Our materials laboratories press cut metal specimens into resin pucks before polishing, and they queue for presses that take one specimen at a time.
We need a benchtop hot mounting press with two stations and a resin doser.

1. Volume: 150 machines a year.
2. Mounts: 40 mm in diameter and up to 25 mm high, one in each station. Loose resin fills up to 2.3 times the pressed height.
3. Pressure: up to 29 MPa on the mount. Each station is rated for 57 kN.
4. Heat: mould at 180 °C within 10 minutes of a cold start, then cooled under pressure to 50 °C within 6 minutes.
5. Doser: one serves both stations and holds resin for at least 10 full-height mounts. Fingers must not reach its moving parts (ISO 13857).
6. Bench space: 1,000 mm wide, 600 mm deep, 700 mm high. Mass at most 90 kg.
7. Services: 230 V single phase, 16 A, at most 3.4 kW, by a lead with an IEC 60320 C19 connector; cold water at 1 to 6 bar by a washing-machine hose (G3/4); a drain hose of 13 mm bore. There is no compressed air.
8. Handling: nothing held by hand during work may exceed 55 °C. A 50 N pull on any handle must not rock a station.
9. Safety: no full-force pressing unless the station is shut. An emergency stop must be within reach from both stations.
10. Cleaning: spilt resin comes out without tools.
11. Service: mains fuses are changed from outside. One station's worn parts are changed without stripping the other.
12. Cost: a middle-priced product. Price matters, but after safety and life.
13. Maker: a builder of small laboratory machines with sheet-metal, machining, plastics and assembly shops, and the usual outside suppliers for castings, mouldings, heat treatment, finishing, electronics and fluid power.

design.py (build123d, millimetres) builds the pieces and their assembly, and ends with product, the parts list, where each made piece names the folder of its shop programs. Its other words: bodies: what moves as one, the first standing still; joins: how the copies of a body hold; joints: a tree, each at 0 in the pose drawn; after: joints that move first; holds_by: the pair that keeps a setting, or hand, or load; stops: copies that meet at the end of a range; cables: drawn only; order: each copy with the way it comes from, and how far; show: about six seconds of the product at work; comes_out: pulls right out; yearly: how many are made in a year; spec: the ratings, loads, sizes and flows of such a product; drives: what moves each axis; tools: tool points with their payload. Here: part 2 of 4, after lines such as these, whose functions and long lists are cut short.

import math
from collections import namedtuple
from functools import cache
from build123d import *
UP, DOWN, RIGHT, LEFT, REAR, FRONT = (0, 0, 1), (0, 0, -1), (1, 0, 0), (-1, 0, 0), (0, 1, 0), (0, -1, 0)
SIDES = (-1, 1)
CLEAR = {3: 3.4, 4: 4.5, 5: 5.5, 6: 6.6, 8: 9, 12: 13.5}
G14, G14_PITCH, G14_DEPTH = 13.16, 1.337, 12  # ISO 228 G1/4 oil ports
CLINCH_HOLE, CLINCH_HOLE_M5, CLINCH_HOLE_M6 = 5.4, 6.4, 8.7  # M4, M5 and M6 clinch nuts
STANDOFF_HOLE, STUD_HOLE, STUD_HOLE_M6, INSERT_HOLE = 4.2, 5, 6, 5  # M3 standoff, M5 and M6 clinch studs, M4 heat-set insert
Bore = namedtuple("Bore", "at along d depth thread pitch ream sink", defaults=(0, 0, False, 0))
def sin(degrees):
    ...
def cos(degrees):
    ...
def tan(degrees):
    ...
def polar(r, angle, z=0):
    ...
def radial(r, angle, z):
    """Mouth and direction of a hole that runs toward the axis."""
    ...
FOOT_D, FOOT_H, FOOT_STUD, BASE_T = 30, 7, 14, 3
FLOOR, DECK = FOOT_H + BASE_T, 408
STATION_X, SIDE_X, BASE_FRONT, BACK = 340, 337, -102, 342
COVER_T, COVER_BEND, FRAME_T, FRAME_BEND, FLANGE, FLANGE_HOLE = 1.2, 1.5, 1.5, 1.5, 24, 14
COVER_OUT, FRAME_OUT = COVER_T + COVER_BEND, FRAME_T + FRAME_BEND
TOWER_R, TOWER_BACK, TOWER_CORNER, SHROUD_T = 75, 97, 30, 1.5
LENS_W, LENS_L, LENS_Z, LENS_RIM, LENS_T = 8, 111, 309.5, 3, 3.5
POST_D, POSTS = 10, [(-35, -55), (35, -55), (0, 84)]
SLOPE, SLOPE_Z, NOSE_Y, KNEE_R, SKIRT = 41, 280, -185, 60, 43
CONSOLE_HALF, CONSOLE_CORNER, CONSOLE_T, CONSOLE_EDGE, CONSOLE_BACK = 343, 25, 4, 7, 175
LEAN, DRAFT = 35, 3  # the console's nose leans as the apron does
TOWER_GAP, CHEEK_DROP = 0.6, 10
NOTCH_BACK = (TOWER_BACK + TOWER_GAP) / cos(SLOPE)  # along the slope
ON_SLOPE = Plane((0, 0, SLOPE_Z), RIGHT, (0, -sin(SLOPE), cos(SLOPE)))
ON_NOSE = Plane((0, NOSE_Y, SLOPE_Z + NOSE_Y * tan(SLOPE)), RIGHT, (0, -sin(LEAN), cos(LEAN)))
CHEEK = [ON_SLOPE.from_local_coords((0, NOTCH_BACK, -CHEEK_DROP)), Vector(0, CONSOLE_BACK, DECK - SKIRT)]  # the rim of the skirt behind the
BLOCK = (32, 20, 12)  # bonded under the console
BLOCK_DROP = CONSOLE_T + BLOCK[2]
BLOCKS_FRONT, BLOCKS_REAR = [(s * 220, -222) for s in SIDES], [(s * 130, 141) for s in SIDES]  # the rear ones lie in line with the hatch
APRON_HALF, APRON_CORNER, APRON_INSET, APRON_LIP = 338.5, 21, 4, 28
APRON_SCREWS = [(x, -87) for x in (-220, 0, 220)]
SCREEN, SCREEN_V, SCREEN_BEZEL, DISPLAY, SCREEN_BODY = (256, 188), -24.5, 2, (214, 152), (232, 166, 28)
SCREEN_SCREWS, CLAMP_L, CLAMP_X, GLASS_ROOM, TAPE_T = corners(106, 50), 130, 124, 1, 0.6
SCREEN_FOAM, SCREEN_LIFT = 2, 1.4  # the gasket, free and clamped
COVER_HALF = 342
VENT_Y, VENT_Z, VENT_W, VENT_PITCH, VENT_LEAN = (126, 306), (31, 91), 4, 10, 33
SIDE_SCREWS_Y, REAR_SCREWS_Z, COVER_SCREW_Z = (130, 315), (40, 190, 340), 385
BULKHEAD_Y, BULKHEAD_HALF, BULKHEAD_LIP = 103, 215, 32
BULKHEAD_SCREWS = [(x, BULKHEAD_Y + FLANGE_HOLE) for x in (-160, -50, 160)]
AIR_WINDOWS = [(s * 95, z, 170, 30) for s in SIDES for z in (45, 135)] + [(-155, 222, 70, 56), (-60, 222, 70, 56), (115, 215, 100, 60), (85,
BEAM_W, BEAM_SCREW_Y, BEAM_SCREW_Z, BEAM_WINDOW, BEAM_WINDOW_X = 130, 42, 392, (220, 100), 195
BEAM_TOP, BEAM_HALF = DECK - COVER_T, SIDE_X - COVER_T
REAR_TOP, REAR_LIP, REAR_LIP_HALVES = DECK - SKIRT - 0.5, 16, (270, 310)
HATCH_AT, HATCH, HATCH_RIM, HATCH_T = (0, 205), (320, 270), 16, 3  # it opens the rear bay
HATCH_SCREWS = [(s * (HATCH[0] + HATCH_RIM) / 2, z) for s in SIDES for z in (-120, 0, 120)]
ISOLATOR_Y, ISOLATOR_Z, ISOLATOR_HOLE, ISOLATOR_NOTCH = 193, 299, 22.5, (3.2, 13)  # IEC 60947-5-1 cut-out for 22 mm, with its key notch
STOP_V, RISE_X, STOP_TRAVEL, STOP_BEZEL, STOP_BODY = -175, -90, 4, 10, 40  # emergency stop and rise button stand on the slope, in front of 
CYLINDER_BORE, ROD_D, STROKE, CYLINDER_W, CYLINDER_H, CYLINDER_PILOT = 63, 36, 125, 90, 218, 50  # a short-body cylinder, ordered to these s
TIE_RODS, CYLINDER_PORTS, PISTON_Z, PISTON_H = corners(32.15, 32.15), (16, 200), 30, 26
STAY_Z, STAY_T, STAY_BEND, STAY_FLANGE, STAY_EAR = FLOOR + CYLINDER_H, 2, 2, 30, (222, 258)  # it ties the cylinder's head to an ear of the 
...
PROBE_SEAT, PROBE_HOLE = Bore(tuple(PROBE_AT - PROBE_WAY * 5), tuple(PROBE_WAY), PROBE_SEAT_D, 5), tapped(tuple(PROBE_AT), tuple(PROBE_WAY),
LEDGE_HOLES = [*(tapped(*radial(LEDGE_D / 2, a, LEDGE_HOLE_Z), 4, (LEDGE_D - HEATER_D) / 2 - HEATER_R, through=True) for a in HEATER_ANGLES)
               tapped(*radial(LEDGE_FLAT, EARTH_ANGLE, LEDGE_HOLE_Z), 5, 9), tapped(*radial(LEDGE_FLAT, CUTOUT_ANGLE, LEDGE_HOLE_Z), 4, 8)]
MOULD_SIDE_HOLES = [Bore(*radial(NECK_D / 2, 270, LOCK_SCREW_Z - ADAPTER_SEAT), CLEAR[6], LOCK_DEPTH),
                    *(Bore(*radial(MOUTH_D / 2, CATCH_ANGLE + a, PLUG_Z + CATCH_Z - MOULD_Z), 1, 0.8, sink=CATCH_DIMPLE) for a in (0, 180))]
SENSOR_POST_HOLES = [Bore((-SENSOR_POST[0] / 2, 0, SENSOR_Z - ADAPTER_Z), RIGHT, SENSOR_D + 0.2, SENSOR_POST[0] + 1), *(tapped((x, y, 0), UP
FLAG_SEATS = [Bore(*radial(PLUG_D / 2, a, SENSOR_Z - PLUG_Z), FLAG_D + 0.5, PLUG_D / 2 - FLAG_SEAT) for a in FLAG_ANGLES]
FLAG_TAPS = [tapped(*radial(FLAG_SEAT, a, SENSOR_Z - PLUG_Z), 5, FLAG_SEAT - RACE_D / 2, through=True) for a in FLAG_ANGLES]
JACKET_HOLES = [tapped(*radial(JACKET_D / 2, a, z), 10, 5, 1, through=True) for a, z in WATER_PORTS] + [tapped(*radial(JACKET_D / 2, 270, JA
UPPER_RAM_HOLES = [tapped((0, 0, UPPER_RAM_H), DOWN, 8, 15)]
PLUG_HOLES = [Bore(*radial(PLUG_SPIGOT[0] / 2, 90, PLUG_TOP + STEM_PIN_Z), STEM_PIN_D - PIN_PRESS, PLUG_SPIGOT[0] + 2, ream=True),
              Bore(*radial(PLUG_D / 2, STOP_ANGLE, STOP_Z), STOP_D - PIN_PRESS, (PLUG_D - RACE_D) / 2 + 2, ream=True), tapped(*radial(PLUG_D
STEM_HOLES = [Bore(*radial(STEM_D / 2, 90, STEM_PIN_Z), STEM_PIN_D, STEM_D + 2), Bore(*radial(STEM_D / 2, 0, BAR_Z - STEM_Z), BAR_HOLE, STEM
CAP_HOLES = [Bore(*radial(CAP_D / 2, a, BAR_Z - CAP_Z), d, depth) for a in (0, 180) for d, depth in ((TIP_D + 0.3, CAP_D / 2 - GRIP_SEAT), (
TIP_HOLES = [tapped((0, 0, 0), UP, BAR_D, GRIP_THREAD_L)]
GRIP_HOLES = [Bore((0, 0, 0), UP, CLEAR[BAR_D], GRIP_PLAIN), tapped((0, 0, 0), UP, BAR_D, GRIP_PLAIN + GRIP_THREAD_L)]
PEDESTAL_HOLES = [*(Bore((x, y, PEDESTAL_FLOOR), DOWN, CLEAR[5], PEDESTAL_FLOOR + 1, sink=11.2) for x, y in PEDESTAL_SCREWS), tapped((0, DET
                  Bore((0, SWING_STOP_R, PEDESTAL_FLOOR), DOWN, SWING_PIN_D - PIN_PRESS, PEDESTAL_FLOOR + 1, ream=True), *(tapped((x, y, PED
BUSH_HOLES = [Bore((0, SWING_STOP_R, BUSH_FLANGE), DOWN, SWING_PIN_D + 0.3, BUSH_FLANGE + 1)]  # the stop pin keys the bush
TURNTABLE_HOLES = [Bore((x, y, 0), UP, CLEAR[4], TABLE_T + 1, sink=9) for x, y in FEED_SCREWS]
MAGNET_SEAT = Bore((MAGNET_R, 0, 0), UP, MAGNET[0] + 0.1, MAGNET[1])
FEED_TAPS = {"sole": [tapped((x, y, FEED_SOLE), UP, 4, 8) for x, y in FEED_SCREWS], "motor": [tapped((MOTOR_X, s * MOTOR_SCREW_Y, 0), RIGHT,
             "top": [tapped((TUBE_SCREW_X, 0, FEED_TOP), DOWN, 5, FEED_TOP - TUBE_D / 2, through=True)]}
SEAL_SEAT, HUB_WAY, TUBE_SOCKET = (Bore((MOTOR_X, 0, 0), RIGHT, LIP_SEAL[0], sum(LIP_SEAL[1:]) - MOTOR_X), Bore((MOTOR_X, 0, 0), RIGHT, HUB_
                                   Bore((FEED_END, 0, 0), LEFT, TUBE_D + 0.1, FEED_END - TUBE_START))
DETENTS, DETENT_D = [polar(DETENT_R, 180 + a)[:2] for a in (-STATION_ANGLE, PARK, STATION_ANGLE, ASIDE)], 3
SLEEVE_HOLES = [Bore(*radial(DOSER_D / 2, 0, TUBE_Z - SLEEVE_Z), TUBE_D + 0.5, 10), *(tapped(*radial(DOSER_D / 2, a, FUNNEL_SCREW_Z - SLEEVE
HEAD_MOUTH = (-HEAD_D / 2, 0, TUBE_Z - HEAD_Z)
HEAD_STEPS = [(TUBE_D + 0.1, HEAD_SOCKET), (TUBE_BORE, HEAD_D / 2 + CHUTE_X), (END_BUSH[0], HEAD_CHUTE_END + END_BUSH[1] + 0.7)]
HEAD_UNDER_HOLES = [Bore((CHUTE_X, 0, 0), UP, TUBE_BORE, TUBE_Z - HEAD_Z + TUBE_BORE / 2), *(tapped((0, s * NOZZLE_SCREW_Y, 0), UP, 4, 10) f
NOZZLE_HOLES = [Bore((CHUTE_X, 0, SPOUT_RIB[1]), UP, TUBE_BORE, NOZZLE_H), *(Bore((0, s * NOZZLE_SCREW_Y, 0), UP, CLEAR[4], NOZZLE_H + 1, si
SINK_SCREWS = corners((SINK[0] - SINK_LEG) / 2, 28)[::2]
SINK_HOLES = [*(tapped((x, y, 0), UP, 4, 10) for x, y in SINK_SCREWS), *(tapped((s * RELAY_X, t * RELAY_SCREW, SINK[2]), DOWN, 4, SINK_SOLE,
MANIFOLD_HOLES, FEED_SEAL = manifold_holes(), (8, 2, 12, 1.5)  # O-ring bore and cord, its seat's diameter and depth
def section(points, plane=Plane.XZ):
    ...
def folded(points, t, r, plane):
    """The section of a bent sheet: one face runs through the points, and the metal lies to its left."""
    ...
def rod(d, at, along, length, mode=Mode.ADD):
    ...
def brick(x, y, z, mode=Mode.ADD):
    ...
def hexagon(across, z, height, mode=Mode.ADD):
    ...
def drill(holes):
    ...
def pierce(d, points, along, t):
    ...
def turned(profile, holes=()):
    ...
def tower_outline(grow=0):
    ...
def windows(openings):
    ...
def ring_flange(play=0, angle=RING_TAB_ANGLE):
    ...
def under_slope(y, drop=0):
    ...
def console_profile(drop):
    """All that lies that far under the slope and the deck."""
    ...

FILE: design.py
@cache
def console_body(drop, below=70, length=560):
    """The console's solid form, that far under its outer skin."""
    grow = below * tan(DRAFT) - drop / cos(DRAFT)
    with BuildPart() as part:
        with BuildSketch(ON_NOSE.offset(-below)):
            with Locations((0, length / 2)):
                RectangleRounded(2 * (CONSOLE_HALF + grow), length + 2 * grow, CONSOLE_CORNER + grow)
        extrude(amount=below + 70, taper=DRAFT)
        extrude(console_profile(drop), 400, both=True, mode=Mode.INTERSECT)
        tops = [f for f in part.faces() if f.normal_at().dot(ON_NOSE.z_dir) > 0.5]
        rim = [e for f in tops for e in f.edges() if sum(e.is_same(other) for g in tops for other in g.edges()) == 1]
        fillet(rim, CONSOLE_EDGE - drop)
    return part.part


def screen_window():
    with BuildSketch() as sketch:
        with Locations((0, SCREEN_V)):
            RectangleRounded(SCREEN_BODY[0] + 2, SCREEN_BODY[1] + 2, 7)
    return sketch.sketch


def notch_rear():
    """Behind a tower's axis the console is cut square to its slope, round the tower's outline as it lies there."""
    half, r = TOWER_R + TOWER_GAP, TOWER_CORNER + TOWER_GAP
    with BuildSketch() as sketch:
        for width, length in ((half, NOTCH_BACK - r / cos(SLOPE)), (half - r, NOTCH_BACK)):
            Rectangle(2 * width, length, align=(Align.CENTER, Align.MIN))
        with Locations(*[(s * (half - r), NOTCH_BACK - r / cos(SLOPE)) for s in SIDES]):
            Ellipse(r, r / cos(SLOPE))
    return sketch.sketch


def make_console():
    front, rear = CHEEK
    with BuildPart() as part:
        add(console_body(0))
        extrude(section([(-300, under_slope(-300, SKIRT)), (0, under_slope(0, SKIRT)), (0, -100), (-300, -100)], Plane.YZ), 400, both=True, mode=Mode.SUBTRACT)
        extrude(section([(front.Y, front.Z), (rear.Y, rear.Z), (rear.Y, 0), (front.Y, 0)], Plane.YZ), 400, both=True, mode=Mode.SUBTRACT)
        brick((-400, 400), (CONSOLE_BACK, 500), (0, 500), Mode.SUBTRACT)
        add(console_body(CONSOLE_T), mode=Mode.SUBTRACT)
        for s in SIDES:
            extrude(Pos(s * STATION_X, 0) * tower_outline(TOWER_GAP), DECK, UP, mode=Mode.SUBTRACT)
            extrude(ON_SLOPE * Pos(s * STATION_X, 0) * notch_rear(), 150, both=True, mode=Mode.SUBTRACT)
        extrude(ON_SLOPE * screen_window(), 2 * CONSOLE_T, both=True, mode=Mode.SUBTRACT)
        for x in (0, RISE_X):
            extrude(ON_SLOPE * Pos(x, STOP_V) * switch_hole(), 2 * CONSOLE_T, both=True, mode=Mode.SUBTRACT)
    return part.part


def make_console_block():
    with BuildPart() as part:
        Box(*BLOCK, align=(Align.CENTER, Align.CENTER, Align.MIN))
        drill(BLOCK_HOLES)
    return part.part


def make_apron():
    face = ON_NOSE.from_local_coords((0, APRON_INSET, 0))
    y_at = lambda z: face.Y + (face.Z - z) * tan(LEAN)
    top_y = y_at(under_slope(0, BLOCK_DROP)) / (1 + tan(SLOPE) * tan(LEAN))
    top = Vector(top_y, under_slope(top_y, BLOCK_DROP))
    line = [top + Vector(cos(SLOPE), sin(SLOPE)) * APRON_LIP, top, (y_at(FLOOR), FLOOR), (y_at(FLOOR) + APRON_LIP, FLOOR)]
    with BuildPart() as form:
        with BuildSketch(ON_NOSE):
            with Locations((0, APRON_INSET + 150)):
                RectangleRounded(2 * APRON_HALF, 300, APRON_CORNER)
        extrude(amount=200, both=True)
        extrude(console_profile(BLOCK_DROP + 4), 400, both=True, mode=Mode.INTERSECT)
        brick((-400, 400), (-300, -TOWER_R - TOWER_GAP), (FLOOR + 1.5, DECK), Mode.INTERSECT)
    with BuildPart() as part:
        for wall in form.faces():
            if abs(wall.normal_at().dot(ON_NOSE.z_dir)) < 1e-6:
                add(Solid.thicken(wall, -COVER_T))
        extrude(folded(line, COVER_T, COVER_BEND, Plane.YZ), APRON_HALF - APRON_CORNER - 4, both=True)
        pierce(CLINCH_HOLE, [(x, y, FLOOR) for x, y in APRON_SCREWS], UP, COVER_T)
        pierce(STUD_HOLE, [(*EARTH_APRON, FLOOR)], UP, COVER_T)
        pierce(CLEAR[4], [ON_SLOPE.from_local_coords((x, v, -BLOCK_DROP)) for x, v in BLOCKS_FRONT], -ON_SLOPE.z_dir, COVER_T)
    return part.part


def make_screen_clamp():
    reach = SCREEN_BODY[2] - CONSOLE_T - SCREEN_LIFT
    with BuildPart() as part:
        extrude(folded([(SCREEN_SCREWS[1][0] - 8, -COVER_T), (CLAMP_X, -COVER_T), (CLAMP_X, reach)], COVER_T, COVER_BEND, Plane.XZ), CLAMP_L / 2, both=True)
        pierce(CLEAR[4], [(x, y, 0) for x, y in SCREEN_SCREWS if x > 0], DOWN, COVER_T)
    return part.part


def vent_slots():
    """Slanted slots with round ends, shortened where they meet the edges of the field."""
    (y0, y1), (z0, z1), r = VENT_Y, VENT_Z, VENT_W / 2
    spans = [(foot, max(z0 + r, z0 + (y0 + r - foot) / tan(VENT_LEAN)), min(z1 - r, z0 + (y1 - r - foot) / tan(VENT_LEAN))) for foot in range(y0 - 3 * VENT_PITCH, y1, VENT_PITCH)]
    with BuildSketch(Plane.YZ) as sketch:
        add([Pos(foot + ((low + high) / 2 - z0) * tan(VENT_LEAN), (low + high) / 2) * SlotCenterToCenter((high - low) / cos(VENT_LEAN), VENT_W, 90 - VENT_LEAN, mode=Mode.PRIVATE)
             for foot, low, high in spans if high - low > r])
    return sketch.sketch


def switch_hole():
    with BuildSketch() as sketch:
        Circle(ISOLATOR_HOLE / 2)
        Rectangle(*ISOLATOR_NOTCH, align=(Align.CENTER, Align.MIN))
    return sketch.sketch


def fuse_neck(play=0):
    """Its flat keeps a fuse holder from turning."""
    with BuildSketch() as sketch:
        Circle(FUSE_D / 2 + play)
        with Locations((0, FUSE_FLAT + play)):
            Rectangle(FUSE_D, FUSE_D, align=(Align.CENTER, Align.MIN), mode=Mode.SUBTRACT)
    return sketch.sketch


@cache
def side_panel():
    front, rear, low, high, hidden = TOWER_BACK + 0.5, BACK - COVER_OUT, FLOOR + COVER_OUT, BEAM_TOP - 4, CHEEK_DROP - 1
    web = [(front, low), (rear, low), (rear, high), (CONSOLE_BACK + 5, high), (CONSOLE_BACK + 5, under_slope(125, hidden)), (125, under_slope(125, hidden)), (front, under_slope(front, hidden))]
    with BuildPart() as part:
        extrude(section(web, Plane.YZ), COVER_T, LEFT)
        extrude(folded([(-FLANGE, FLOOR), (0, FLOOR), (0, low + 5)], COVER_T, COVER_BEND, Plane.XZ.offset(-front)), rear - front - 2, REAR)
        extrude(folded([(0, rear - 5), (0, BACK), (-FLANGE, BACK)], COVER_T, COVER_BEND, Plane.XY.offset(low + 2)), high - low - 2, UP)
        extrude(vent_slots(), 2 * COVER_T, both=True, mode=Mode.SUBTRACT)
        pierce(CLEAR[4], [(-FLANGE_HOLE, y, FLOOR) for y in SIDE_SCREWS_Y], UP, COVER_T)
        pierce(CLINCH_HOLE, [(-FLANGE_HOLE, BACK, z) for z in (*REAR_SCREWS_Z, COVER_SCREW_Z)], FRONT, COVER_T)
        pierce(CLEAR[4], [(0, DOSER_Y + s * BEAM_SCREW_Y, BEAM_SCREW_Z) for s in SIDES], LEFT, COVER_T)
        pierce(STUD_HOLE, [(0, *EARTH_SIDE)], LEFT, COVER_T)
    return part.part


def make_side_panel_right():
    with BuildPart() as part:
        add(side_panel())
        extrude(Plane((0, ISOLATOR_Y, ISOLATOR_Z), REAR, RIGHT) * switch_hole(), COVER_T, LEFT, mode=Mode.SUBTRACT)
    return part.part


def make_side_panel_left():
    with BuildPart() as part:
        add(mirror(side_panel(), Plane.YZ, mode=Mode.PRIVATE))
    return part.part


def make_rear_panel():
    with BuildPart() as part:
        with BuildSketch():
            with Locations((0, FLOOR + COVER_OUT)):
                RectangleRounded(2 * SIDE_X, REAR_TOP - FLOOR - 2 * COVER_OUT, 2, align=(Align.CENTER, Align.MIN))
            with Locations((FAN_X, FAN_Z)):
                Circle(FAN_W / 2 - 3, mode=Mode.SUBTRACT)
            with Locations((INLET_X, INLET_Z)):
                RectangleRounded(INLET_BODY[0] + 0.6, INLET_BODY[1] + 0.6, 2, mode=Mode.SUBTRACT)
            with Locations(*[(s * (SIDE_X - FLANGE_HOLE), z) for s in SIDES for z in REAR_SCREWS_Z], *[(FAN_X + x, FAN_Z + z) for x, z in FAN_SCREWS]):
                Circle(CLEAR[4] / 2, mode=Mode.SUBTRACT)
            with Locations(*[(INLET_X + s * INLET_SCREW_X, INLET_Z) for s in SIDES]):
                Circle(CLINCH_HOLE / 2, mode=Mode.SUBTRACT)
            with Locations((INLET_X, BREAKER_Z)):
                RectangleRounded(BREAKER[0] + 0.6, BREAKER_NOSE + 0.6, 1, mode=Mode.SUBTRACT)
                with Locations(*BREAKER_SCREWS):
                    Circle(CLEAR[3] / 2, mode=Mode.SUBTRACT)
            with Locations(*FUSES):
                add(fuse_neck(0.2), mode=Mode.SUBTRACT)
            with Locations(HATCH_AT):
                RectangleRounded(*HATCH, 10, mode=Mode.SUBTRACT)
                with Locations(*HATCH_SCREWS):
                    Circle(CLINCH_HOLE / 2, mode=Mode.SUBTRACT)
            for x, z, d in (TAP, DRAIN):
                with Locations((WATER_AT[0] + x, FLOOR + z)):
                    Circle(math.ceil(d / 2 + 1), mode=Mode.SUBTRACT)
            with Locations(EARTH_REAR):
                Circle(STUD_HOLE / 2, mode=Mode.SUBTRACT)
        extrude(amount=COVER_T)
        lips = [(FLOOR, REAR_LIP), (FLOOR, 0), (FLOOR + 10, 0)], [(REAR_TOP - 10, 0), (REAR_TOP, 0), (REAR_TOP, REAR_LIP)]
        for lip, half in zip(lips, REAR_LIP_HALVES):
            extrude(folded(lip, COVER_T, COVER_BEND, Plane.YZ), half, both=True)
    return part.part


def make_service_hatch():
    with BuildPart() as part:
        with BuildSketch():
            RectangleRounded(*(size + 2 * HATCH_RIM for size in HATCH), 8)
            with Locations(*HATCH_SCREWS):
                Circle(CLEAR[4] / 2, mode=Mode.SUBTRACT)
        extrude(amount=HATCH_T)
    return part.part


def make_top_cover():
    front, rear, low = CONSOLE_BACK + 0.5, BACK + COVER_T, DECK - SKIRT
    with BuildPart() as part:
        across = [(COVER_HALF, low), (COVER_HALF, DECK), (-COVER_HALF, DECK), (-COVER_HALF, low)]
        extrude(folded(across, COVER_T, COVER_BEND, Plane.XZ.offset(-front)), rear - COVER_OUT - front, REAR)
        extrude(folded([(rear, low), (rear, DECK), (rear - 10, DECK)], COVER_T, COVER_BEND, Plane.YZ), COVER_HALF - COVER_OUT - 0.5, both=True)
        for x in ((-COVER_HALF, COVER_T - COVER_HALF), (COVER_HALF - COVER_T, COVER_HALF)):
            brick(x, (rear - 5, rear), (low, DECK - COVER_OUT - 2))  # ears close the rear corners
        pierce(CLEAR[4], [(s * (SIDE_X - FLANGE_HOLE), rear, COVER_SCREW_Z) for s in SIDES], FRONT, COVER_T)
        pierce(CLEAR[5], [(x, DOSER_Y + y, DECK) for x, y in PEDESTAL_SCREWS], DOWN, COVER_T)
        pierce(BOSS_D + 0.5, [(0, DOSER_Y, DECK)], DOWN, COVER_T)
        pierce(CLEAR[8], [(x, DOSER_Y + y, DECK) for x, y in ((0, DETENT_R), *SPOUT_SENSORS)], DOWN, COVER_T)
        pierce(STUD_HOLE, [(EARTH_COVER[0], rear, EARTH_COVER[1])], FRONT, COVER_T)
    return part.part


def make_deck_beam():
    low, half = BEAM_TOP - FLANGE, BEAM_W / 2
    with BuildPart() as part:
        extrude(folded([(half, low), (half, BEAM_TOP), (-half, BEAM_TOP), (-half, low)], FRAME_T, FRAME_BEND, Plane.YZ), BEAM_HALF - FRAME_OUT - 1, both=True)
        extrude(folded([(BEAM_HALF, low), (BEAM_HALF, BEAM_TOP), (-BEAM_HALF, BEAM_TOP), (-BEAM_HALF, low)], FRAME_T, FRAME_BEND, Plane.XZ), half - FRAME_OUT - 1, both=True)
        pierce(BOSS_D + 0.5, [(0, 0, BEAM_TOP)], DOWN, FRAME_T)
        pierce(CLEAR[8], [(x, y, BEAM_TOP) for x, y in ((0, DETENT_R), *SPOUT_SENSORS)], DOWN, FRAME_T)
        pierce(CLINCH_HOLE_M5, [(x, y, BEAM_TOP) for x, y in PEDESTAL_SCREWS], DOWN, FRAME_T)
        for s in SIDES:
            pierce(CLINCH_HOLE, [(s * BEAM_HALF, t * BEAM_SCREW_Y, BEAM_SCREW_Z) for t in SIDES], (-s, 0, 0), FRAME_T)
        extrude(Pos(0, 0, BEAM_TOP) * windows([(s * BEAM_WINDOW_X, 0, *BEAM_WINDOW) for s in SIDES]), FRAME_T, DOWN, mode=Mode.SUBTRACT)
    return part.part


def make_bulkhead():  # it is the electrical plate too
    top = Vector(BULKHEAD_Y, under_slope(BULKHEAD_Y, BLOCK_DROP))
    line = [top + Vector(cos(SLOPE), sin(SLOPE)) * BULKHEAD_LIP, top, (BULKHEAD_Y, FLOOR), (BULKHEAD_Y + FLANGE, FLOOR)]
    with BuildPart() as part:
        extrude(folded(line, FRAME_T, FRAME_BEND, Plane.YZ), BULKHEAD_HALF, both=True)
        brick((-STAY_EAR[1], STAY_EAR[1]), (BULKHEAD_Y, BULKHEAD_Y + FRAME_T), (STAY_Z - 4, STAY_Z + STAY_FLANGE + 4))
        with BuildSketch(Plane.XZ.offset(-BULKHEAD_Y)):
            with Locations((BOARD_X, WINDOW_Z)):
                SlotOverall(WINDOW[0] + 4, WINDOW[1] + 4)
            add(windows(AIR_WINDOWS))
        extrude(amount=2 * FRAME_T, both=True, mode=Mode.SUBTRACT)
        pierce(STANDOFF_HOLE, [(BOARD_X + x, BULKHEAD_Y, BOARD_Z + z) for x, z in BOARD_SCREWS], REAR, FRAME_T)
        pierce(CLEAR[4], [(SINK_X + x, BULKHEAD_Y, SINK_Z + z) for x, z in SINK_SCREWS], REAR, FRAME_T)
        pierce(CLEAR[4], [(EARTH_BAR_AT[0] + x, BULKHEAD_Y, EARTH_BAR_AT[1] + z) for x, z in EARTH_BAR_SCREWS], REAR, FRAME_T)
        pierce(STUD_HOLE, [(EARTH_BULKHEAD[0], BULKHEAD_Y, EARTH_BULKHEAD[1])], REAR, FRAME_T)
        pierce(STUD_HOLE_M6, [(x, BULKHEAD_Y, z) for x, z, _ in HOSE_STUDS], REAR, FRAME_T)
        pierce(CLEAR[4], [ON_SLOPE.from_local_coords((x, v, -BLOCK_DROP)) for x, v in BLOCKS_REAR], -ON_SLOPE.z_dir, FRAME_T)
        pierce(CLEAR[4], [(x, y, FLOOR) for x, y in BULKHEAD_SCREWS], UP, FRAME_T)
        pierce(CLINCH_HOLE_M5, [(s * x, BULKHEAD_Y, z) for s in SIDES for x, z in STAY_SCREWS], REAR, FRAME_T)
        pierce(CLINCH_HOLE, [(x, BULKHEAD_Y, RAIL_Z) for x in RAIL_SCREWS_X], REAR, FRAME_T)
    return part.part


# ---- Station
@cache
def stay():
    half, (inner, outer), root, (wing, rear) = CYLINDER_W / 2, (x - STATION_X for x in STAY_EAR), BULKHEAD_Y - 8, STAY_WING
    with BuildPart() as part:
        with BuildSketch(Plane.XY.offset(STAY_Z)) as plan:
            Polygon((-half, -half), (half, -half), (half, half - 7), (wing, half + 3), (wing, rear), (outer + 7, rear), (outer, root), (inner, root), (inner, root - 15), (-half, half - 7), align=None)
            fillet([plan.vertices().sort_by_distance(corner)[0] for corner in ((-half, half - 7), (half, half - 7), (wing, rear))], STAY_BLEND)
            Circle(CYLINDER_PILOT / 2 + 0.15, mode=Mode.SUBTRACT)
            with Locations(*TIE_RODS):
                Circle(CLEAR[12] / 2, mode=Mode.SUBTRACT)
            with Locations((POSTS[2][0], rear)):
                RectangleRounded(*STAY_NOTCH, 6, mode=Mode.SUBTRACT)
        extrude(amount=STAY_T)
        extrude(folded([(root, STAY_Z), (BULKHEAD_Y, STAY_Z), (BULKHEAD_Y, STAY_Z + STAY_FLANGE)], STAY_T, STAY_BEND, Plane.YZ.offset(inner)), outer - inner, RIGHT)
        pierce(CLEAR[5], [(x - STATION_X, BULKHEAD_Y, z) for x, z in STAY_SCREWS], FRONT, STAY_T)
    return part.part


def stay_openings():
    """For heater plug and sensor post, which stand alike in both stations."""
    with BuildSketch(Plane.XY.offset(STAY_Z)) as sketch:
        with Locations(HEATER_PLUG_AT):
            RectangleRounded(*HEATER_PLUG_WAY, 4)
            with Locations(*HEATER_PLUG_SCREWS):
                Circle(CLEAR[4] / 2)
        with PolarLocations(SENSOR_POST_R, 1, SENSOR_ANGLE), Locations(*SENSOR_POST_SCREWS):
            Circle(CLEAR[4] / 2)
    return sketch.sketch


def make_stay_right():
    with BuildPart() as part:
        add(stay())
        extrude(stay_openings(), STAY_T, UP, mode=Mode.SUBTRACT)
    return part.part


def make_stay_left():
    with BuildPart() as part:
        add(mirror(stay(), Plane.YZ, mode=Mode.PRIVATE))
        extrude(stay_openings(), STAY_T, UP, mode=Mode.SUBTRACT)
    return part.part


def make_sensor_post():
    with BuildPart() as part:
        Box(*SENSOR_POST, SENSOR_POST_L, align=(Align.CENTER, Align.CENTER, Align.MIN))
        drill(SENSOR_POST_HOLES)
    return part.part


def adapter_notches():
    """The ways down for the mould's lugs, which are the room for the bolts' heads as well."""
    with BuildSketch() as sketch:
        for angle in (45, 135):
            Rectangle(2 * CYLINDER_W, ADAPTER_NOTCH, rotation=angle)
    return sketch.sketch


def make_adapter():
    bore, (groove_d, low, high) = ADAPTER_BORE / 2, ADAPTER_GROOVE
    with BuildPart() as part:
        with BuildSketch():
            RectangleRounded(CYLINDER_W, CYLINDER_W, ADAPTER_CORNER)
        extrude(amount=ADAPTER_H)
        revolve(section([(0, 0), (CYLINDER_PILOT / 2, 0), (CYLINDER_PILOT / 2, ADAPTER_SEAT), (bore, ADAPTER_SEAT), (bore, low), (groove_d / 2, low), (groove_d / 2, high),
                         (bore, high), (bore, ADAPTER_H - 1), (bore + 1, ADAPTER_H), (0, ADAPTER_H)]), Axis.Z, mode=Mode.SUBTRACT)
        extrude(Pos(0, 0, ADAPTER_SOLE) * adapter_notches(), ADAPTER_H, UP, mode=Mode.SUBTRACT)
        drill(ADAPTER_BOLT_HOLES + ADAPTER_SIDE_HOLES)
    return part.part

def make_rod_head():
    with BuildPart() as part:
        revolve(section(ROD_HEAD), Axis.Z)
        for x in ((-20, -ROD_FLATS / 2), (ROD_FLATS / 2, 20)):
            brick(x, (-20, 20), (0, ROD_HEAD_TOP), Mode.SUBTRACT)  # spanner flats
    return part.part


def make_lower_ram():
    neck, head = (ROD_NECK_D + SLOT_PLAY) / 2, (ROD_HEAD_D + SLOT_PLAY) / 2
    with BuildPart() as part:
        revolve(section(LOWER_RAM), Axis.Z)
        brick((-BORE_D, BORE_D), (-neck, neck), (0, RAM_SLOT_TOP), Mode.SUBTRACT)
        brick((-BORE_D, BORE_D), (-head, head), (RAM_SLOT_LIP, RAM_SLOT_TOP), Mode.SUBTRACT)
    return part.part


def mould_lugs():
    with BuildSketch() as sketch:
        Circle(SPIGOT_D / 2)
        for angle in (0, 90):
            Rectangle(LUG_D + 4, LUG_W, rotation=angle)
        fillet([v for v in sketch.vertices() if math.hypot(v.X, v.Y) < SPIGOT_D / 2 + 0.1], LUG_ROOT)
    return sketch.sketch


def bayonet(play=0, angle=0):
    with BuildSketch() as sketch:
        Circle(BAYONET_D / 2 + play)
        Rectangle(2 * BAYONET_D, BAYONET_W + 2 * play, rotation=angle, mode=Mode.INTERSECT)
        fillet(sketch.vertices().filter_by(lambda v: abs(v.X) > 1 and abs(v.Y) > 1), BAYONET_CORNER + play)
    return sketch.sketch


def mouth_lugs(play=0, angle=BAYONET_ANGLE, root=LUG_ROOT):
    with BuildSketch() as sketch:
        add(bayonet(play, angle))
        Circle(MOUTH_D / 2 + play)
        fillet([v for v in sketch.vertices() if math.hypot(v.X, v.Y) < MOUTH_D / 2 + play + 0.1 and abs(v.Y) > 0.01], root)
    return sketch.sketch


def make_mould():
    with BuildPart() as part:
        revolve(section(MOULD), Axis.Z)
        for lugs, z, height in ((mould_lugs(), LUG_Z, LUG_H + LUG_BLEND), (mouth_lugs(), BAYONET_Z - BAYONET_BLEND - 0.5, 2 * BAYONET_H)):
            with BuildSketch(Plane.XY.offset(z)):
                Circle(MOULD_D / 2)
                add(lugs, mode=Mode.SUBTRACT)
            extrude(amount=height, mode=Mode.SUBTRACT)
        for s in SIDES:
            brick(sorted((s * LEDGE_FLAT, s * LEDGE_D)), (-LEDGE_D, LEDGE_D), (NECK_H, NECK_H + LEDGE_H), Mode.SUBTRACT)
        for holes in (HEATER_HOLES + [PROBE_SEAT], [PROBE_HOLE] + LEDGE_HOLES + MOULD_SIDE_HOLES):
            drill(holes)
    return part.part


def make_water_jacket():
    with BuildPart() as part:
        revolve(section(JACKET), Axis.Z)
        for d, low, high in JACKET_GROOVES:
            rod(d, (0, 0, low), UP, high - low, Mode.SUBTRACT)
        drill(JACKET_HOLES)
    return part.part


def ring_neck():
    return mouth_lugs(RING_NECK_PLAY, BAYONET_ANGLE - SENSOR_ANGLE, LUG_ROOT - RING_NECK_PLAY)


def ring_trough():
    with BuildSketch() as sketch:
        Circle(RING_FOOT_BORE / 2)
        add(mouth_lugs(RING_NECK_PLAY + RING_KERB[0], BAYONET_ANGLE - SENSOR_ANGLE, RING_ROOT), mode=Mode.SUBTRACT)
    return sketch.sketch


def ring_window():
    """It is open downward, so that the ring lifts past the sensor."""
    top = SENSOR_Z - RING_Z + RING_WINDOW / 2
    with BuildSketch(Plane.YZ.offset(RING_WINDOW_X)) as sketch:
        with Locations((0, top / 2)):
            SlotOverall(top, RING_WINDOW, rotation=90)
    return sketch.sketch


def make_insulating_ring():  # a cup round the closure: it catches spilt resin, and lifts out by hand to be emptied; its x points to the sensor
    with BuildPart() as part:
        revolve(section(RING), Axis.Z)
        with BuildSketch(Plane.XY.offset(RING_H)):
            add(ring_flange(0, RING_TAB_ANGLE - SENSOR_ANGLE))
            Circle(RING_D / 2, mode=Mode.SUBTRACT)
        extrude(amount=-RING_FLANGE_T)
        extrude(Pos(0, 0, RING_FLOOR) * ring_trough(), RING_KERB[1] - RING_FLOOR, UP, mode=Mode.SUBTRACT)
        extrude(ring_neck(), RING_KERB[1], UP, mode=Mode.SUBTRACT)
        extrude(ring_window(), RING_D, RIGHT, mode=Mode.SUBTRACT)
    return part.part


# ---- Closure
def make_bayonet_plug():
    with BuildPart() as part:
        revolve(section(PLUG), Axis.Z)
        extrude(bayonet(BAYONET_PLAY, BAYONET_ANGLE - 90), CLAW_H + BAYONET_BLEND + 0.5, UP, mode=Mode.SUBTRACT)
        drill(FLAG_SEATS)
        drill(PLUG_HOLES + FLAG_TAPS)
    return part.part


def make_closure_flag():
    return turned(FLAG)


def make_closure_stem():
    return turned(STEM, STEM_HOLES)


def make_upper_ram():
    return turned(UPPER_RAM, UPPER_RAM_HOLES)


def make_thrust_washer():
    return turned(THRUST_WASHER)


def make_closure_cap():
    return turned(CAP, CAP_HOLES)


def make_cross_handle():
    return turned(BAR)


def make_handle_tip():
    return turned(TIP, TIP_HOLES)


def make_handle_grip():
    return turned(GRIP, GRIP_HOLES)


# ---- Doser
def make_doser_pedestal():
    return turned(PEDESTAL, PEDESTAL_HOLES)


def make_pivot_bush():
    return turned(BUSH, BUSH_HOLES)


def swing_slot():
    with BuildSketch() as sketch:
        SlotArc(CenterArc((0, 0), SWING_STOP_R, 180 - STATION_ANGLE + 0.55, STATION_ANGLE + ASIDE - 1.1, mode=Mode.PRIVATE), SWING_PIN_D + 0.8)
    return sketch.sketch


def make_turntable():
    d, low, high = CLIP_GROOVE
    with BuildPart() as part:
        revolve(section(TURNTABLE), Axis.Z)
        revolve(section([(d / 2, low), (PIVOT_D, low), (PIVOT_D, high), (d / 2, high)]), Axis.Z, mode=Mode.SUBTRACT)
        extrude(swing_slot(), SWING_SLOT_DEPTH, UP, mode=Mode.SUBTRACT)
        with Locations(*DETENTS):
            Cone(DETENT_D / 2, 0, DETENT_D / 2, align=(Align.CENTER, Align.CENTER, Align.MIN), mode=Mode.SUBTRACT)
        drill([*TURNTABLE_HOLES, MAGNET_SEAT])
    return part.part


def make_doser_sleeve():
    return turned(SLEEVE, SLEEVE_HOLES)


def throat(centre, grow=0):
    with BuildSketch() as sketch:
        with Locations((centre, 0)):
            SlotOverall(*(size + 2 * grow for size in THROAT))
    return sketch.sketch


def make_feed_block():  # it carries motor, seal and tube; origin on the screw's axis
    with BuildPart() as part:
        extrude(section([(MOTOR_X, FEED_BELLY), (FEED_HEEL, FEED_BELLY), (FEED_HEEL, FEED_SOLE), (FEED_END, FEED_SOLE), (FEED_END, FEED_TOP), (MOTOR_X, FEED_TOP)]), FEED_HALF, both=True)
        extrude(Pos(0, 0, FEED_TOP) * throat(THROAT_X, FEED_RECESS[0]), FEED_RECESS[1], DOWN, mode=Mode.SUBTRACT)
        extrude(throat(THROAT_X), FEED_TOP, UP, mode=Mode.SUBTRACT)
        drill([SEAL_SEAT, HUB_WAY, TUBE_SOCKET, *(hole for holes in FEED_TAPS.values() for hole in holes)])
    return part.part


def funnel_form(wall):
    """The cone from the throat up into the hopper, with that wall round it."""
    with BuildPart() as part:
        with BuildSketch(Plane.XY.offset(FEED_TOP)):
            with Locations((THROAT_X, 0)):
                Ellipse(*(size / 2 + wall for size in THROAT))
        with BuildSketch(Plane.XY.offset(FUNNEL_TOP)):
            Circle(FUNNEL_D / 2 - FUNNEL_WALL + wall)
        loft()
    return part.part


def make_feed_funnel():  # origin on the screw's axis
    depth, rim, spigot = FEED_RECESS[1] - 1, DOSER_TOP - TUBE_Z, SLEEVE_BORE - FUNNEL_PLAY
    with BuildPart() as part:
        rod(spigot, (0, 0, rim), DOWN, FUNNEL_SPIGOT)
        rod(FUNNEL_D, (0, 0, rim), UP, FUNNEL_LIP)
        rod(spigot - 2 * FUNNEL_COLLAR, (0, 0, rim - FUNNEL_SPIGOT + FUNNEL_WEB), UP, FUNNEL_SPIGOT + FUNNEL_LIP, Mode.SUBTRACT)
        add(funnel_form(FUNNEL_WALL))
        extrude(Pos(0, 0, FEED_TOP) * throat(THROAT_X, FEED_RECESS[0] - FUNNEL_PLAY / 2), depth, DOWN)
        add(funnel_form(0), mode=Mode.SUBTRACT)
        extrude(Pos(0, 0, FEED_TOP) * throat(THROAT_X, 0.2), depth, DOWN, mode=Mode.SUBTRACT)
        drill([Bore(*radial(DOSER_D / 2, a, FUNNEL_SCREW_Z - TUBE_Z), 5 + FUNNEL_PLAY, SET_SCREW_L) for a in (0, 180)])
    return part.part


def make_finger_guard():
    pitch = GUARD_MESH + GUARD_WEB
    with BuildSketch() as mesh:
        with GridLocations(pitch, pitch, GUARD_CELLS, GUARD_CELLS):
            RectangleRounded(GUARD_MESH, GUARD_MESH, 1.5)
        Circle(FUNNEL_D / 2 - GUARD_WEB, mode=Mode.INTERSECT)
    with BuildPart() as part:
        with BuildSketch():
            Circle(FUNNEL_D / 2)
            add([cell for cell in mesh.faces() if cell.area > GUARD_MESH ** 2 / 4], mode=Mode.SUBTRACT)
        extrude(amount=GUARD_T)
    return part.part


def make_hopper():
    return turned(HOPPER)


def make_hopper_lid():
    return turned(HOPPER_LID)


def make_feed_tube():  # its inlet and the flat for its screw look up, to +x
    flat_w, flat_h = TUBE_FLAT
    with BuildPart() as part:
        with BuildSketch():
            Circle(TUBE_D / 2)
            Circle(TUBE_BORE / 2, mode=Mode.SUBTRACT)
        extrude(amount=TUBE_END - TUBE_START)
        extrude(Plane((0, 0, 0), UP, RIGHT) * throat(THROAT_X - TUBE_START), TUBE_D, RIGHT, mode=Mode.SUBTRACT)
        brick((flat_h, TUBE_D), (-TUBE_D, TUBE_D), [TUBE_SCREW_X - TUBE_START + s * flat_w / 2 for s in SIDES], Mode.SUBTRACT)
    return part.part


def make_spout_head():
    with BuildPart() as part:
        revolve(section(HEAD), Axis.Z)
        for d, depth in HEAD_STEPS:
            rod(d, HEAD_MOUTH, RIGHT, depth, Mode.SUBTRACT)
        drill(HEAD_UNDER_HOLES)
    return part.part


def make_spout_flap():
    with BuildPart() as part:
        with BuildSketch():
            Circle(TUBE_D / 2)
            Circle(SHAFT_D / 2 + 0.1, mode=Mode.SUBTRACT)
            for k in range(FLAP_SLITS // 2):
                SlotOverall(TUBE_BORE - 1, FLAP_SLIT, rotation=360 * k / FLAP_SLITS, mode=Mode.SUBTRACT)
        extrude(amount=FLAP_T)
    return part.part


def spout_mouth():
    with BuildSketch() as sketch:
        with Locations((CHUTE_X, 0)):
            Circle(TUBE_BORE / 2)
            for angle in (0, 90):
                Rectangle(2 * TUBE_BORE, SPOUT_RIB[0], rotation=angle, mode=Mode.SUBTRACT)
        fillet(sketch.vertices(), SPOUT_CORNER)
    return sketch.sketch


def make_spout_nozzle():
    with BuildPart() as part:
        revolve(section(NOZZLE), Axis.Z)
        drill(NOZZLE_HOLES)
        extrude(spout_mouth(), SPOUT_RIB[1], UP, mode=Mode.SUBTRACT)
    return part.part


def make_screw_hub():
    with BuildPart() as part:
        revolve(section(HUB), Axis.Z)
        brick((0, SHAFT_D / 2 + KEY_DEPTH), (-KEY_W / 2, KEY_W / 2), (0, HUB_L), Mode.SUBTRACT)
    return part.part


def make_screw_shaft():
    with BuildPart() as part:
        rod(SHAFT_D, (0, 0, 0), UP, SHAFT_END - SHAFT_START)
    return part.part


def make_screw_spiral():
    with BuildPart() as part:
        turn = Edge.make_helix(SPIRAL_PITCH, SPIRAL_PITCH, (SHAFT_D + SPIRAL_WIRE) / 2)
        path = Wire([Pos(0, 0, k * SPIRAL_PITCH) * turn for k in range(SPIRAL_TURNS)])
        with BuildSketch(Plane(turn @ 0, z_dir=REAR)):
            Circle(SPIRAL_WIRE / 2)
        sweep(path=path, is_frenet=True)
    return part.part


# ---- Hydraulics and electrics
def make_manifold():
    with BuildPart() as part:
        Box(*MANIFOLD, align=(Align.CENTER, Align.CENTER, Align.MIN))
        for holes in MANIFOLD_HOLES.values():
            drill(holes)
        for s in SIDES:
            rod(FEED_SEAL[2], (s * GALLERY_X, s * FEED_Y, 0), UP, FEED_SEAL[3], Mode.SUBTRACT)
        for x, y in MANIFOLD_SCREWS:
            rod(MANIFOLD_SINK[0], (x, y, MANIFOLD[2]), DOWN, MANIFOLD_SINK[1], Mode.SUBTRACT)
    return part.part


def sink_profile():
    half, height = SINK[0] / 2, SINK[2]
    gap = (SINK[0] - 2 * SINK_LEG - SINK_FINS * SINK_FIN) / (SINK_FINS + 1)
    points = [(half, 0), (half, height), (-half, height), (-half, 0)]
    for k in range(SINK_FINS + 1):
        x = -half + SINK_LEG + k * (gap + SINK_FIN)
        points += [(x, 0), (x, height - SINK_SOLE), (x + gap, height - SINK_SOLE), (x + gap, 0)]
    return points


def make_heat_sink():
    with BuildPart() as part:
        extrude(section(sink_profile()), SINK[1] / 2, both=True)
        drill(SINK_HOLES)
    return part.part


def make_controller_board():
    with BuildPart() as part:
        with BuildSketch():
            Rectangle(*BOARD[:2])
            with Locations(*BOARD_SCREWS):
                Circle(1.6, mode=Mode.SUBTRACT)
        extrude(amount=BOARD[2])
    return part.part


# ---- Standard parts
@cache
def make_screw(kind, d, length):
    head_d, head_h, key = {"ISO4762": {4: (7, 4, 3), 5: (8.5, 5, 4), 6: (10, 6, 5), 8: (13, 8, 6), 12: (18, 12, 10)}, "ISO7380": {3: (5.7, 1.65, 2), 4: (7.6, 2.2, 2.5), 5: (9.5, 2.75, 3), 8: (14, 4.4, 5)},
                           "ISO10642": {4: (8.96, 0, 2.5), 5: (11.2, 0, 3)}, "ISO4026": {4: (4, 0, 2), 5: (5, 0, 2.5), 6: (6, 0, 3)}}[kind][d]
    r = head_d / 2
    head = {"ISO4762": [(d / 2, 0), (r, 0), (r, head_h, d / 10)], "ISO7380": [(d / 2, 0), (r, 0), (r, 0.15 * head_h), (0.85 * r, 0.55 * head_h), (0.45 * r, head_h)],
            "ISO10642": [(d / 2, d / 2 - r), (r, 0)], "ISO4026": [(r, 0)]}[kind]
    with BuildPart() as part:
        revolve(section([(0, -length), (d / 2, -length, min(0.6, 0.12 * d)), *head, (0, head_h)]), Axis.Z)
        hexagon(key, head_h, -(0.6 * head_h or d / 2), Mode.SUBTRACT)
    return part.part


def make_hex_screw(d, length, across, height):
    with BuildPart() as part:
        revolve(section([(0, -length), (d / 2, -length, 0.12 * d), (d / 2, 0), (0, 0)]), Axis.Z)
        hexagon(across, 0, height)
    return part.part


def make_stud(d, length):
    return turned([(0, 0), (d / 2, 0), (d / 2, length, 0.6), (0, length)])


def make_thin_nut(d, across, height):
    with BuildPart() as part:
        hexagon(across, 0, height)
        rod(d, (0, 0, 0), UP, height, Mode.SUBTRACT)
    return part.part


def tube(outer, bore, low, high):
    return turned([(bore / 2, low), (outer / 2, low), (outer / 2, high), (bore / 2, high)])


def make_clinch_nut(d, hole, body, height=2):
    return turned([(d / 2, -0.9), (hole / 2, -0.9), (hole / 2, 0), (body / 2, 0), (body / 2, height), (d / 2, height)])


def make_pin(d, length):
    return turned([(0, 0), (d / 2, 0, d / 10), (d / 2, length, d / 10), (0, length)])


def make_o_ring(bore, cord):
    with BuildPart() as part:
        Torus((bore + cord) / 2, cord / 2)
    return part.part


def make_lock_nut(d, across, flats, height):
    with BuildPart() as part:
        hexagon(across, 0, flats)
        rod(0.9 * across, (0, 0, 0), UP, height)
        rod(d, (0, 0, 0), UP, height, Mode.SUBTRACT)
    return part.part


def make_earth_lug():
    with BuildPart() as part:
        rod(10, (0, 0, 0), UP, 1)
        brick((-2.5, 2.5), (-10, 0), (0, 1))
        rod(5.5, (0, -9, 2.75), FRONT, 9)
        rod(5.3, (0, 0, 0), UP, 1, Mode.SUBTRACT)
    return part.part


def make_earth_bar():
    with BuildPart() as part:
        Box(*EARTH_BAR, align=(Align.CENTER, Align.CENTER, Align.MIN))
        screw_seats(EARTH_BAR_SCREWS, EARTH_BAR[2])
    return part.part


def make_shoulder_screw():
    with BuildPart() as part:
        revolve(section([(0, -SHOULDER_L - 13), (4, -SHOULDER_L - 13, 0.6), (4, -SHOULDER_L), (SHOULDER_D / 2, -SHOULDER_L), (SHOULDER_D / 2, 0), (8, 0), (8, 7, 0.7), (0, 7)]), Axis.Z)
        hexagon(5, 7, -4, Mode.SUBTRACT)
    return part.part


def make_circlip():
    with BuildPart() as part:
        with BuildSketch():
            Circle(CLIP_GROOVE_D / 2 + 4.4)
            Circle(CLIP_GROOVE_D / 2, mode=Mode.SUBTRACT)
            Rectangle(5, PIVOT_D, align=(Align.CENTER, Align.MIN), mode=Mode.SUBTRACT)
        extrude(amount=CLIP_T)
    return part.part


def make_foot():
    return turned([(0, -FOOT_H), (FOOT_D / 2, -FOOT_H, 2), (FOOT_D / 2, 0), (4, 0), (4, FOOT_STUD, 0.6), (0, FOOT_STUD)])


def make_rubber_mount():
    return turned([(0, -8), (3, -8), (3, 0), (11, 0), (11, MOUNT_H), (3, MOUNT_H), (3, MOUNT_H - 7), (0, MOUNT_H - 7)])


def stud_part(d, length, across, height, body_d, body_l, bore=0):
    """A fitting or sensor: a threaded stud under a hexagon, and a round body above it."""
    with BuildPart() as part:
        rod(d, (0, 0, -length), UP, length)
        hexagon(across, 0, height)
        rod(body_d, (0, 0, height), UP, body_l - height)
        if bore:
            rod(bore, (0, 0, -length), UP, length + body_l, Mode.SUBTRACT)
    return part.part


def make_port_plug():
    with BuildPart() as part:
        revolve(section([(0, -7), (5, -7, 0.6), (5, 0), (7, 0), (7, 3, 0.5), (0, 3)]), Axis.Z)
        hexagon(5, 3, -5, Mode.SUBTRACT)
    return part.part


# ---- Bought units
def make_cylinder():
    half = CYLINDER_W / 2
    with BuildPart() as part:
        for z in ((0, PISTON_Z), (PISTON_Z + PISTON_H + STROKE, CYLINDER_H)):
            brick((-half, half), (-half, half), z)
        chamfer(part.edges().filter_by(Axis.Z), 2)
        rod(CYLINDER_BORE + 10, (0, 0, PISTON_Z), UP, PISTON_H + STROKE)
        rod(CYLINDER_PILOT - 0.06, (0, 0, CYLINDER_H), UP, 6)
        for x, y in TIE_RODS:
            rod(12, (x, y, PISTON_Z), UP, PISTON_H + STROKE)
            rod(12, (x, y, CYLINDER_H), DOWN, 22, Mode.SUBTRACT)
            rod(8, (x, y, 0), UP, 16, Mode.SUBTRACT)
        rod(CYLINDER_BORE, (0, 0, PISTON_Z), UP, PISTON_H + STROKE, Mode.SUBTRACT)
        rod(ROD_D + 0.1, (0, 0, PISTON_Z), UP, CYLINDER_H, Mode.SUBTRACT)
        for z, inner in zip(CYLINDER_PORTS, (PISTON_Z, PISTON_Z + PISTON_H + STROKE)):
            rod(G14, (-half, 0, z), RIGHT, G14_DEPTH + 1, Mode.SUBTRACT)
            rod(7, (-half, 0, z), RIGHT, 22, Mode.SUBTRACT)
            rod(6, (-26, 0, z), UP if inner > z else DOWN, abs(inner - z), Mode.SUBTRACT)
    return part.part


def make_piston_rod():
    top, r = ROD_TOP - FLOOR - PISTON_Z, CYLINDER_BORE / 2 - 0.05
    seal = [(r, 9), (r - 0.6, 9), (r - 0.6, 17), (r, 17)]
    return turned([(0, 0), (r, 0, 1), *seal, (r, PISTON_H, 1), (ROD_D / 2, PISTON_H), (ROD_D / 2, top, 1), (ROD_THREAD / 2, top), (ROD_THREAD / 2, top - 28), (0, top - 28)])


def make_water_elbow():
    with BuildPart() as part:
        rod(10, (0, 0, -5), UP, 7)
        hexagon(12, 2, 4)
        brick((-6, 6), (-6, 6), (6, ELBOW_REACH + 6))
        rod(11, (0, 0, ELBOW_REACH), FRONT, ELBOW_DROP)
        rod(6, (0, 0, -5), UP, ELBOW_REACH + 8, Mode.SUBTRACT)
        rod(5, (0, 0, ELBOW_REACH), FRONT, ELBOW_DROP, Mode.SUBTRACT)
    return part.part


def make_insulating_wrap():
    with BuildPart() as part:
        add(tube(WRAP_D, JACKET_D - 3, 0, JACKET_H))  # it is stretched over the jacket
        for a, z in WATER_PORTS:
            rod(22, *radial(WRAP_D / 2 + 1, a, z), 12, Mode.SUBTRACT)
    return part.part


def make_heater():  # z = 0 is the underside of the mould's ledge; a set screw bears on its cold end
    with BuildPart() as part:
        add(make_pin(HEATER_D - 0.04, HEATER_L))
        rod(8, (0, 0, 0), DOWN, 2)
    return part.part


def make_thermocouple():
    with BuildPart() as part:
        add(stud_part(6, 7, 8, 4, 4, 5))
        rod(PROBE_D, (0, 0, 0), DOWN, PROBE_L)
    return part.part

def make_heater_plug():
    width, height = HEATER_PLUG
    with BuildPart() as part:
        with BuildSketch():
            RectangleRounded(2 * HEATER_PLUG_SCREWS[1][0] + 9, width, 5)
        extrude(amount=10)
        with BuildSketch():
            RectangleRounded(width, width, 3)
        extrude(amount=height)
        screw_seats(HEATER_PLUG_SCREWS, 9)
    return part.part


def make_light_strip():
    with BuildPart() as part:
        brick((-LENS_L / 2, LENS_L / 2), (-5, 5), (-2.5, 0))
    return part.part


def make_light_plug():  # origin on the post's axis; the strip's half pulls out upward
    length, width, height = LIGHT_PLUG
    with BuildPart() as part:
        with BuildSketch():
            Circle(POST_D / 2 + 1.5)
            Rectangle(LIGHT_PLUG_REACH, 5, align=(Align.MIN, Align.CENTER))
            Circle(POST_D / 2, mode=Mode.SUBTRACT)
            Rectangle(POST_D, POST_D - 1.5, align=(Align.MAX, Align.CENTER), mode=Mode.SUBTRACT)
        extrude(amount=12)
        for less, low, high in ((0, 0, height - 8), (1, height - 8, height)):
            brick([LIGHT_PLUG_REACH + s * (length - less) / 2 for s in SIDES], [s * (width - less) / 2 for s in SIDES], (low, high))
    return part.part


def make_touchscreen():
    with BuildPart() as part:
        with BuildSketch():
            RectangleRounded(*SCREEN, 8)
        extrude(amount=SCREEN_BEZEL)
        chamfer(part.edges().group_by(Axis.Z)[-1], 0.8)
        with BuildSketch():
            RectangleRounded(*SCREEN_BODY[:2], 6)
        extrude(amount=-SCREEN_BODY[2])
        with BuildSketch(Plane.XY.offset(-TAPE_T)):
            Rectangle(*(size + 2 * GLASS_ROOM for size in DISPLAY))
        extrude(amount=SCREEN_BEZEL + TAPE_T, mode=Mode.SUBTRACT)
        brick((-12, 12), (-46, -34), (-SCREEN_BODY[2] - 6, -SCREEN_BODY[2]))  # socket
        for x, y in SCREEN_SCREWS:
            rod(4, (x, y, -SCREEN_BODY[2]), UP, 9, Mode.SUBTRACT)
    return part.part


def make_screen_tape():  # the glass's bed
    with BuildPart() as part:
        with BuildSketch():
            Rectangle(*DISPLAY)
            offset(amount=-6, mode=Mode.SUBTRACT)
        extrude(amount=-TAPE_T)
    return part.part


def make_screen_gasket():
    with BuildPart() as part:
        with BuildSketch():
            RectangleRounded(*(size - 2 for size in SCREEN), 7)
            RectangleRounded(*(size + 4 for size in SCREEN_BODY[:2]), 8, mode=Mode.SUBTRACT)
        extrude(amount=-SCREEN_FOAM)
    return part.part


def make_screen_glass():
    with BuildPart() as part:
        Box(*DISPLAY, SCREEN_BEZEL - 0.4, align=(Align.CENTER, Align.CENTER, Align.MIN))
    return part.part


def make_isolator():  # z = 0 is the panel's inner face
    with BuildPart() as part:
        brick((-24, 24), (-24, 24), (-58, 0))
        rod(22, (0, 0, 0), UP, COVER_T + 3)
        brick((-1.4, 1.4), (10, ISOLATOR_NOTCH[1] - 0.4), (0, COVER_T - 0.2))  # key
        rod(6.1, (0, 0, -12), UP, 20, Mode.SUBTRACT)
    return part.part


def make_isolator_handle():  # z = 0 is the panel's outer face
    r, drop = 22, 42
    with BuildPart() as part:
        with BuildSketch(Plane.XY.offset(0.6)) as plan:
            Circle(r)
            Polygon((-r, 0), (-r - 3, -drop), (r + 3, -drop), (r, 0), align=None)
            fillet(plan.vertices().group_by(Axis.Y)[0], 4)
        extrude(amount=14)
        extrude(section([(r + 1, 6), (r + 1, 20), (-drop - 1, 20), (-drop - 1, 14)], Plane.YZ), 30, both=True, mode=Mode.SUBTRACT)
        for s in SIDES:
            flank = Plane((s * r, 0, 8.8), z_dir=(s * 3, -drop, 5.1), x_dir=(drop, s * 3, 0))
            extrude(section([(-s * 14, 1), (s * 2, -2), (s * 2, 1)], flank), drop + r, both=True, mode=Mode.SUBTRACT)  # bevelled flanks
        rod(33, (0, 0, 0), UP, 3.6, Mode.SUBTRACT)
        with BuildSketch():
            Circle(r - 6)
            with Locations((0, 7)):
                Rectangle(2 * r, r, align=(Align.CENTER, Align.MIN), mode=Mode.INTERSECT)
        extrude(amount=15, mode=Mode.SUBTRACT)  # padlock eye
        rod(6, (0, 0, -12), UP, 17)
    return part.part


def make_stop_switch():  # z = 0 is the panel's outer face
    with BuildPart() as part:
        rod(30, (0, 0, 0), UP, STOP_BEZEL)
        rod(22, (0, 0, 0), DOWN, 12)
        rod(20, (0, 0, 0), DOWN, STOP_BODY)
        brick((-1.4, 1.4), (10, ISOLATOR_NOTCH[1] - 0.4), (0.2 - COVER_T, 0))  # key
        rod(12.1, (0, 0, 0), UP, STOP_BEZEL, Mode.SUBTRACT)
        rod(16, (0, 0, 0), DOWN, STOP_TRAVEL + 2, Mode.SUBTRACT)
    return part.part


def make_stop_button():
    low = STOP_BEZEL + STOP_TRAVEL
    return turned([(0, -2), (7.5, -2), (7.5, 0), (6, 0), (6, low), (20, low, 1), (20, low + 9, -6), (0, low + 11)])


def make_rise_button():  # z = 0 is the panel's outer face
    with BuildPart() as part:
        rod(30, (0, 0, 0), UP, 3)
        rod(18, (0, 0, 0), UP, 5)
        rod(22, (0, 0, 0), DOWN, 12)
        rod(20, (0, 0, 0), DOWN, STOP_BODY)
        brick((-1.4, 1.4), (10, ISOLATOR_NOTCH[1] - 0.4), (0.2 - COVER_T, 0))  # key
    return part.part


def make_power_unit():
    with BuildPart() as part:
        brick((-110, 110), (-88, 88), (0, 4))
        brick((-50, 50), (-58, 58), (4, UNIT_TOP))
        rod(120, (50, 0, UNIT_AXIS), RIGHT, 12)
        ribs = [polar(r, a + turn)[:2] for a in range(0, 360, 20) for r, turn in ((52, -2.5), (58.5, -1), (58.5, 1), (52, 2.5))]
        extrude(section(ribs, Plane((62, 0, UNIT_AXIS), REAR, RIGHT)), 130, RIGHT)
        rod(120, (192, 0, UNIT_AXIS), RIGHT, 46)
        brick((100, 165), (-28, 28), (UNIT_AXIS + 48, UNIT_AXIS + 72))  # terminal box
        rod(124, (-50, 0, UNIT_AXIS), LEFT, 140)
        rod(120, (-52, 0, UNIT_AXIS), LEFT, 136, Mode.SUBTRACT)
        rod(26, (*FILLER_AT, UNIT_AXIS + 59.5), UP, 14)  # filler and breather
        rod(48, (-50, 0, UNIT_AXIS), LEFT, 55)  # gear pump
        rod(18, (20, 58, UNIT_AXIS + 20), REAR, 22)  # relief valve, set from the rear
        x, y, z = CARTRIDGE_AT
        brick((x - 18, x + 18), (58, y + 18), (z - 45, z))
        rod(CARTRIDGE_THREAD[0], CARTRIDGE_AT, DOWN, CARTRIDGE_THREAD[2] + 3, Mode.SUBTRACT)
        rod(12.7, CARTRIDGE_AT, DOWN, 32, Mode.SUBTRACT)
        pierce(CLEAR[6], [(x, y, 0) for x, y in UNIT_MOUNTS], UP, 4)
        for x, y in MANIFOLD_SCREWS:
            rod(8, (x, y, UNIT_TOP), DOWN, 20, Mode.SUBTRACT)
        for s in SIDES:
            rod(PORT_D, (s * GALLERY_X, s * FEED_Y, UNIT_TOP), DOWN, 30, Mode.SUBTRACT)
    return part.part


def make_pressure_valve():
    with BuildPart() as part:
        add(stud_part(CARTRIDGE_THREAD[0], CARTRIDGE_THREAD[2], 24, 12, 37, CARTRIDGE_H))
        rod(12.6, (0, 0, 0), DOWN, 28)
    return part.part


def make_check_valve():
    with BuildPart() as part:
        brick((-42, 42), (-23, 23), (0, CHECK_H))
        rod(22, (-52, 0, CHECK_H / 2), RIGHT, 104)
        pierce(CLEAR[5], [(x, y, 0) for x, y in VALVE_SCREWS], UP, CHECK_H)
        pierce(PORT_D, [(x, y, 0) for x, y in VALVE_PORTS.values()], UP, CHECK_H)
    return part.part


def make_directional_valve():
    with BuildPart() as part:
        brick((-36, 36), (-23, 23), (0, VALVE_SEAT_H))
        rod(20, (-106, 0, 24), RIGHT, 212)
        for s in SIDES:
            rod(44, (s * 38, 0, 24), (s, 0, 0), 54)
            brick((s * COIL_X - 14, s * COIL_X + 14), (-14, 14), (40, COIL_TOP))  # DIN 43650 plug
        pierce(CLEAR[5], [(x, y, 0) for x, y in VALVE_SCREWS], UP, VALVE_SEAT_H)
        for x, y in VALVE_PORTS.values():
            rod(PORT_D, (x, y, 0), UP, 12, Mode.SUBTRACT)
    return part.part


def screw_seats(places, depth=8, d=4):
    for x, y in places:
        rod(d, (x, y, 0), UP, depth, Mode.SUBTRACT)


def make_water_manifold():
    (length, width, height), ear = WATER_BLOCK, WATER_EARS[1][0] + 7
    with BuildPart() as part:
        Box(*WATER_BLOCK, align=(Align.CENTER, Align.CENTER, Align.MIN))
        brick((-ear, ear), (-8, 8), (0, 3))
        pierce(CLEAR[4], [(x, y, 0) for x, y in WATER_EARS], UP, 3)
        for x, z, d in (TAP, DRAIN):
            rod(d, (x, 0, z), REAR, WATER_REACH)
            rod(0.7 * d, (x, width / 2, z), REAR, WATER_REACH, Mode.SUBTRACT)
        for x in WATER_LINES:
            with BuildSketch(Plane((x, -width / 2, WATER_LINE_Z), UP, FRONT)):
                RegularPolygon(7, 6, major_radius=False)
                Circle(4, mode=Mode.SUBTRACT)
            extrude(amount=WATER_NUT_L)  # compression nut for 8 mm tube
        for s in SIDES:
            for x, y in WATER_VALVE_SCREWS:
                rod(4, (s * WATER_VALVE_X + x, y, height), DOWN, 9, Mode.SUBTRACT)
    return part.part


def make_water_valve():
    with BuildPart() as part:
        brick((-13, 13), (-22, 22), (0, 3))
        brick((-12, 12), (-12, 12), (0, 24))
        rod(26, (0, 0, 24), UP, WATER_VALVE_H - 24)
        pierce(CLEAR[4], [(x, y, 0) for x, y in WATER_VALVE_SCREWS], UP, 3)
    return part.part


def make_fan():
    with BuildPart() as part:
        with BuildSketch():
            RectangleRounded(FAN_W, FAN_W, 6)
            Circle(FAN_W / 2 - 3, mode=Mode.SUBTRACT)
            with Locations(*FAN_SCREWS):
                Circle(CLEAR[4] / 2, mode=Mode.SUBTRACT)
        extrude(amount=FAN_T)
        rod(42, (0, 0, 0), UP, FAN_T - 2)
        for a in (45, 135):
            add(Rot(0, 0, a) * Solid.make_box(FAN_W, 4, 3, Plane((-FAN_W / 2, -2, 0))))
        for k in range(7):
            add(Rot(0, 0, 360 * k / 7) * Pos(36, 0, 13) * Rot(35, 0, 0) * Solid.make_box(37, 26, 1.5, Plane((-19, -13, -0.75))))
    return part.part
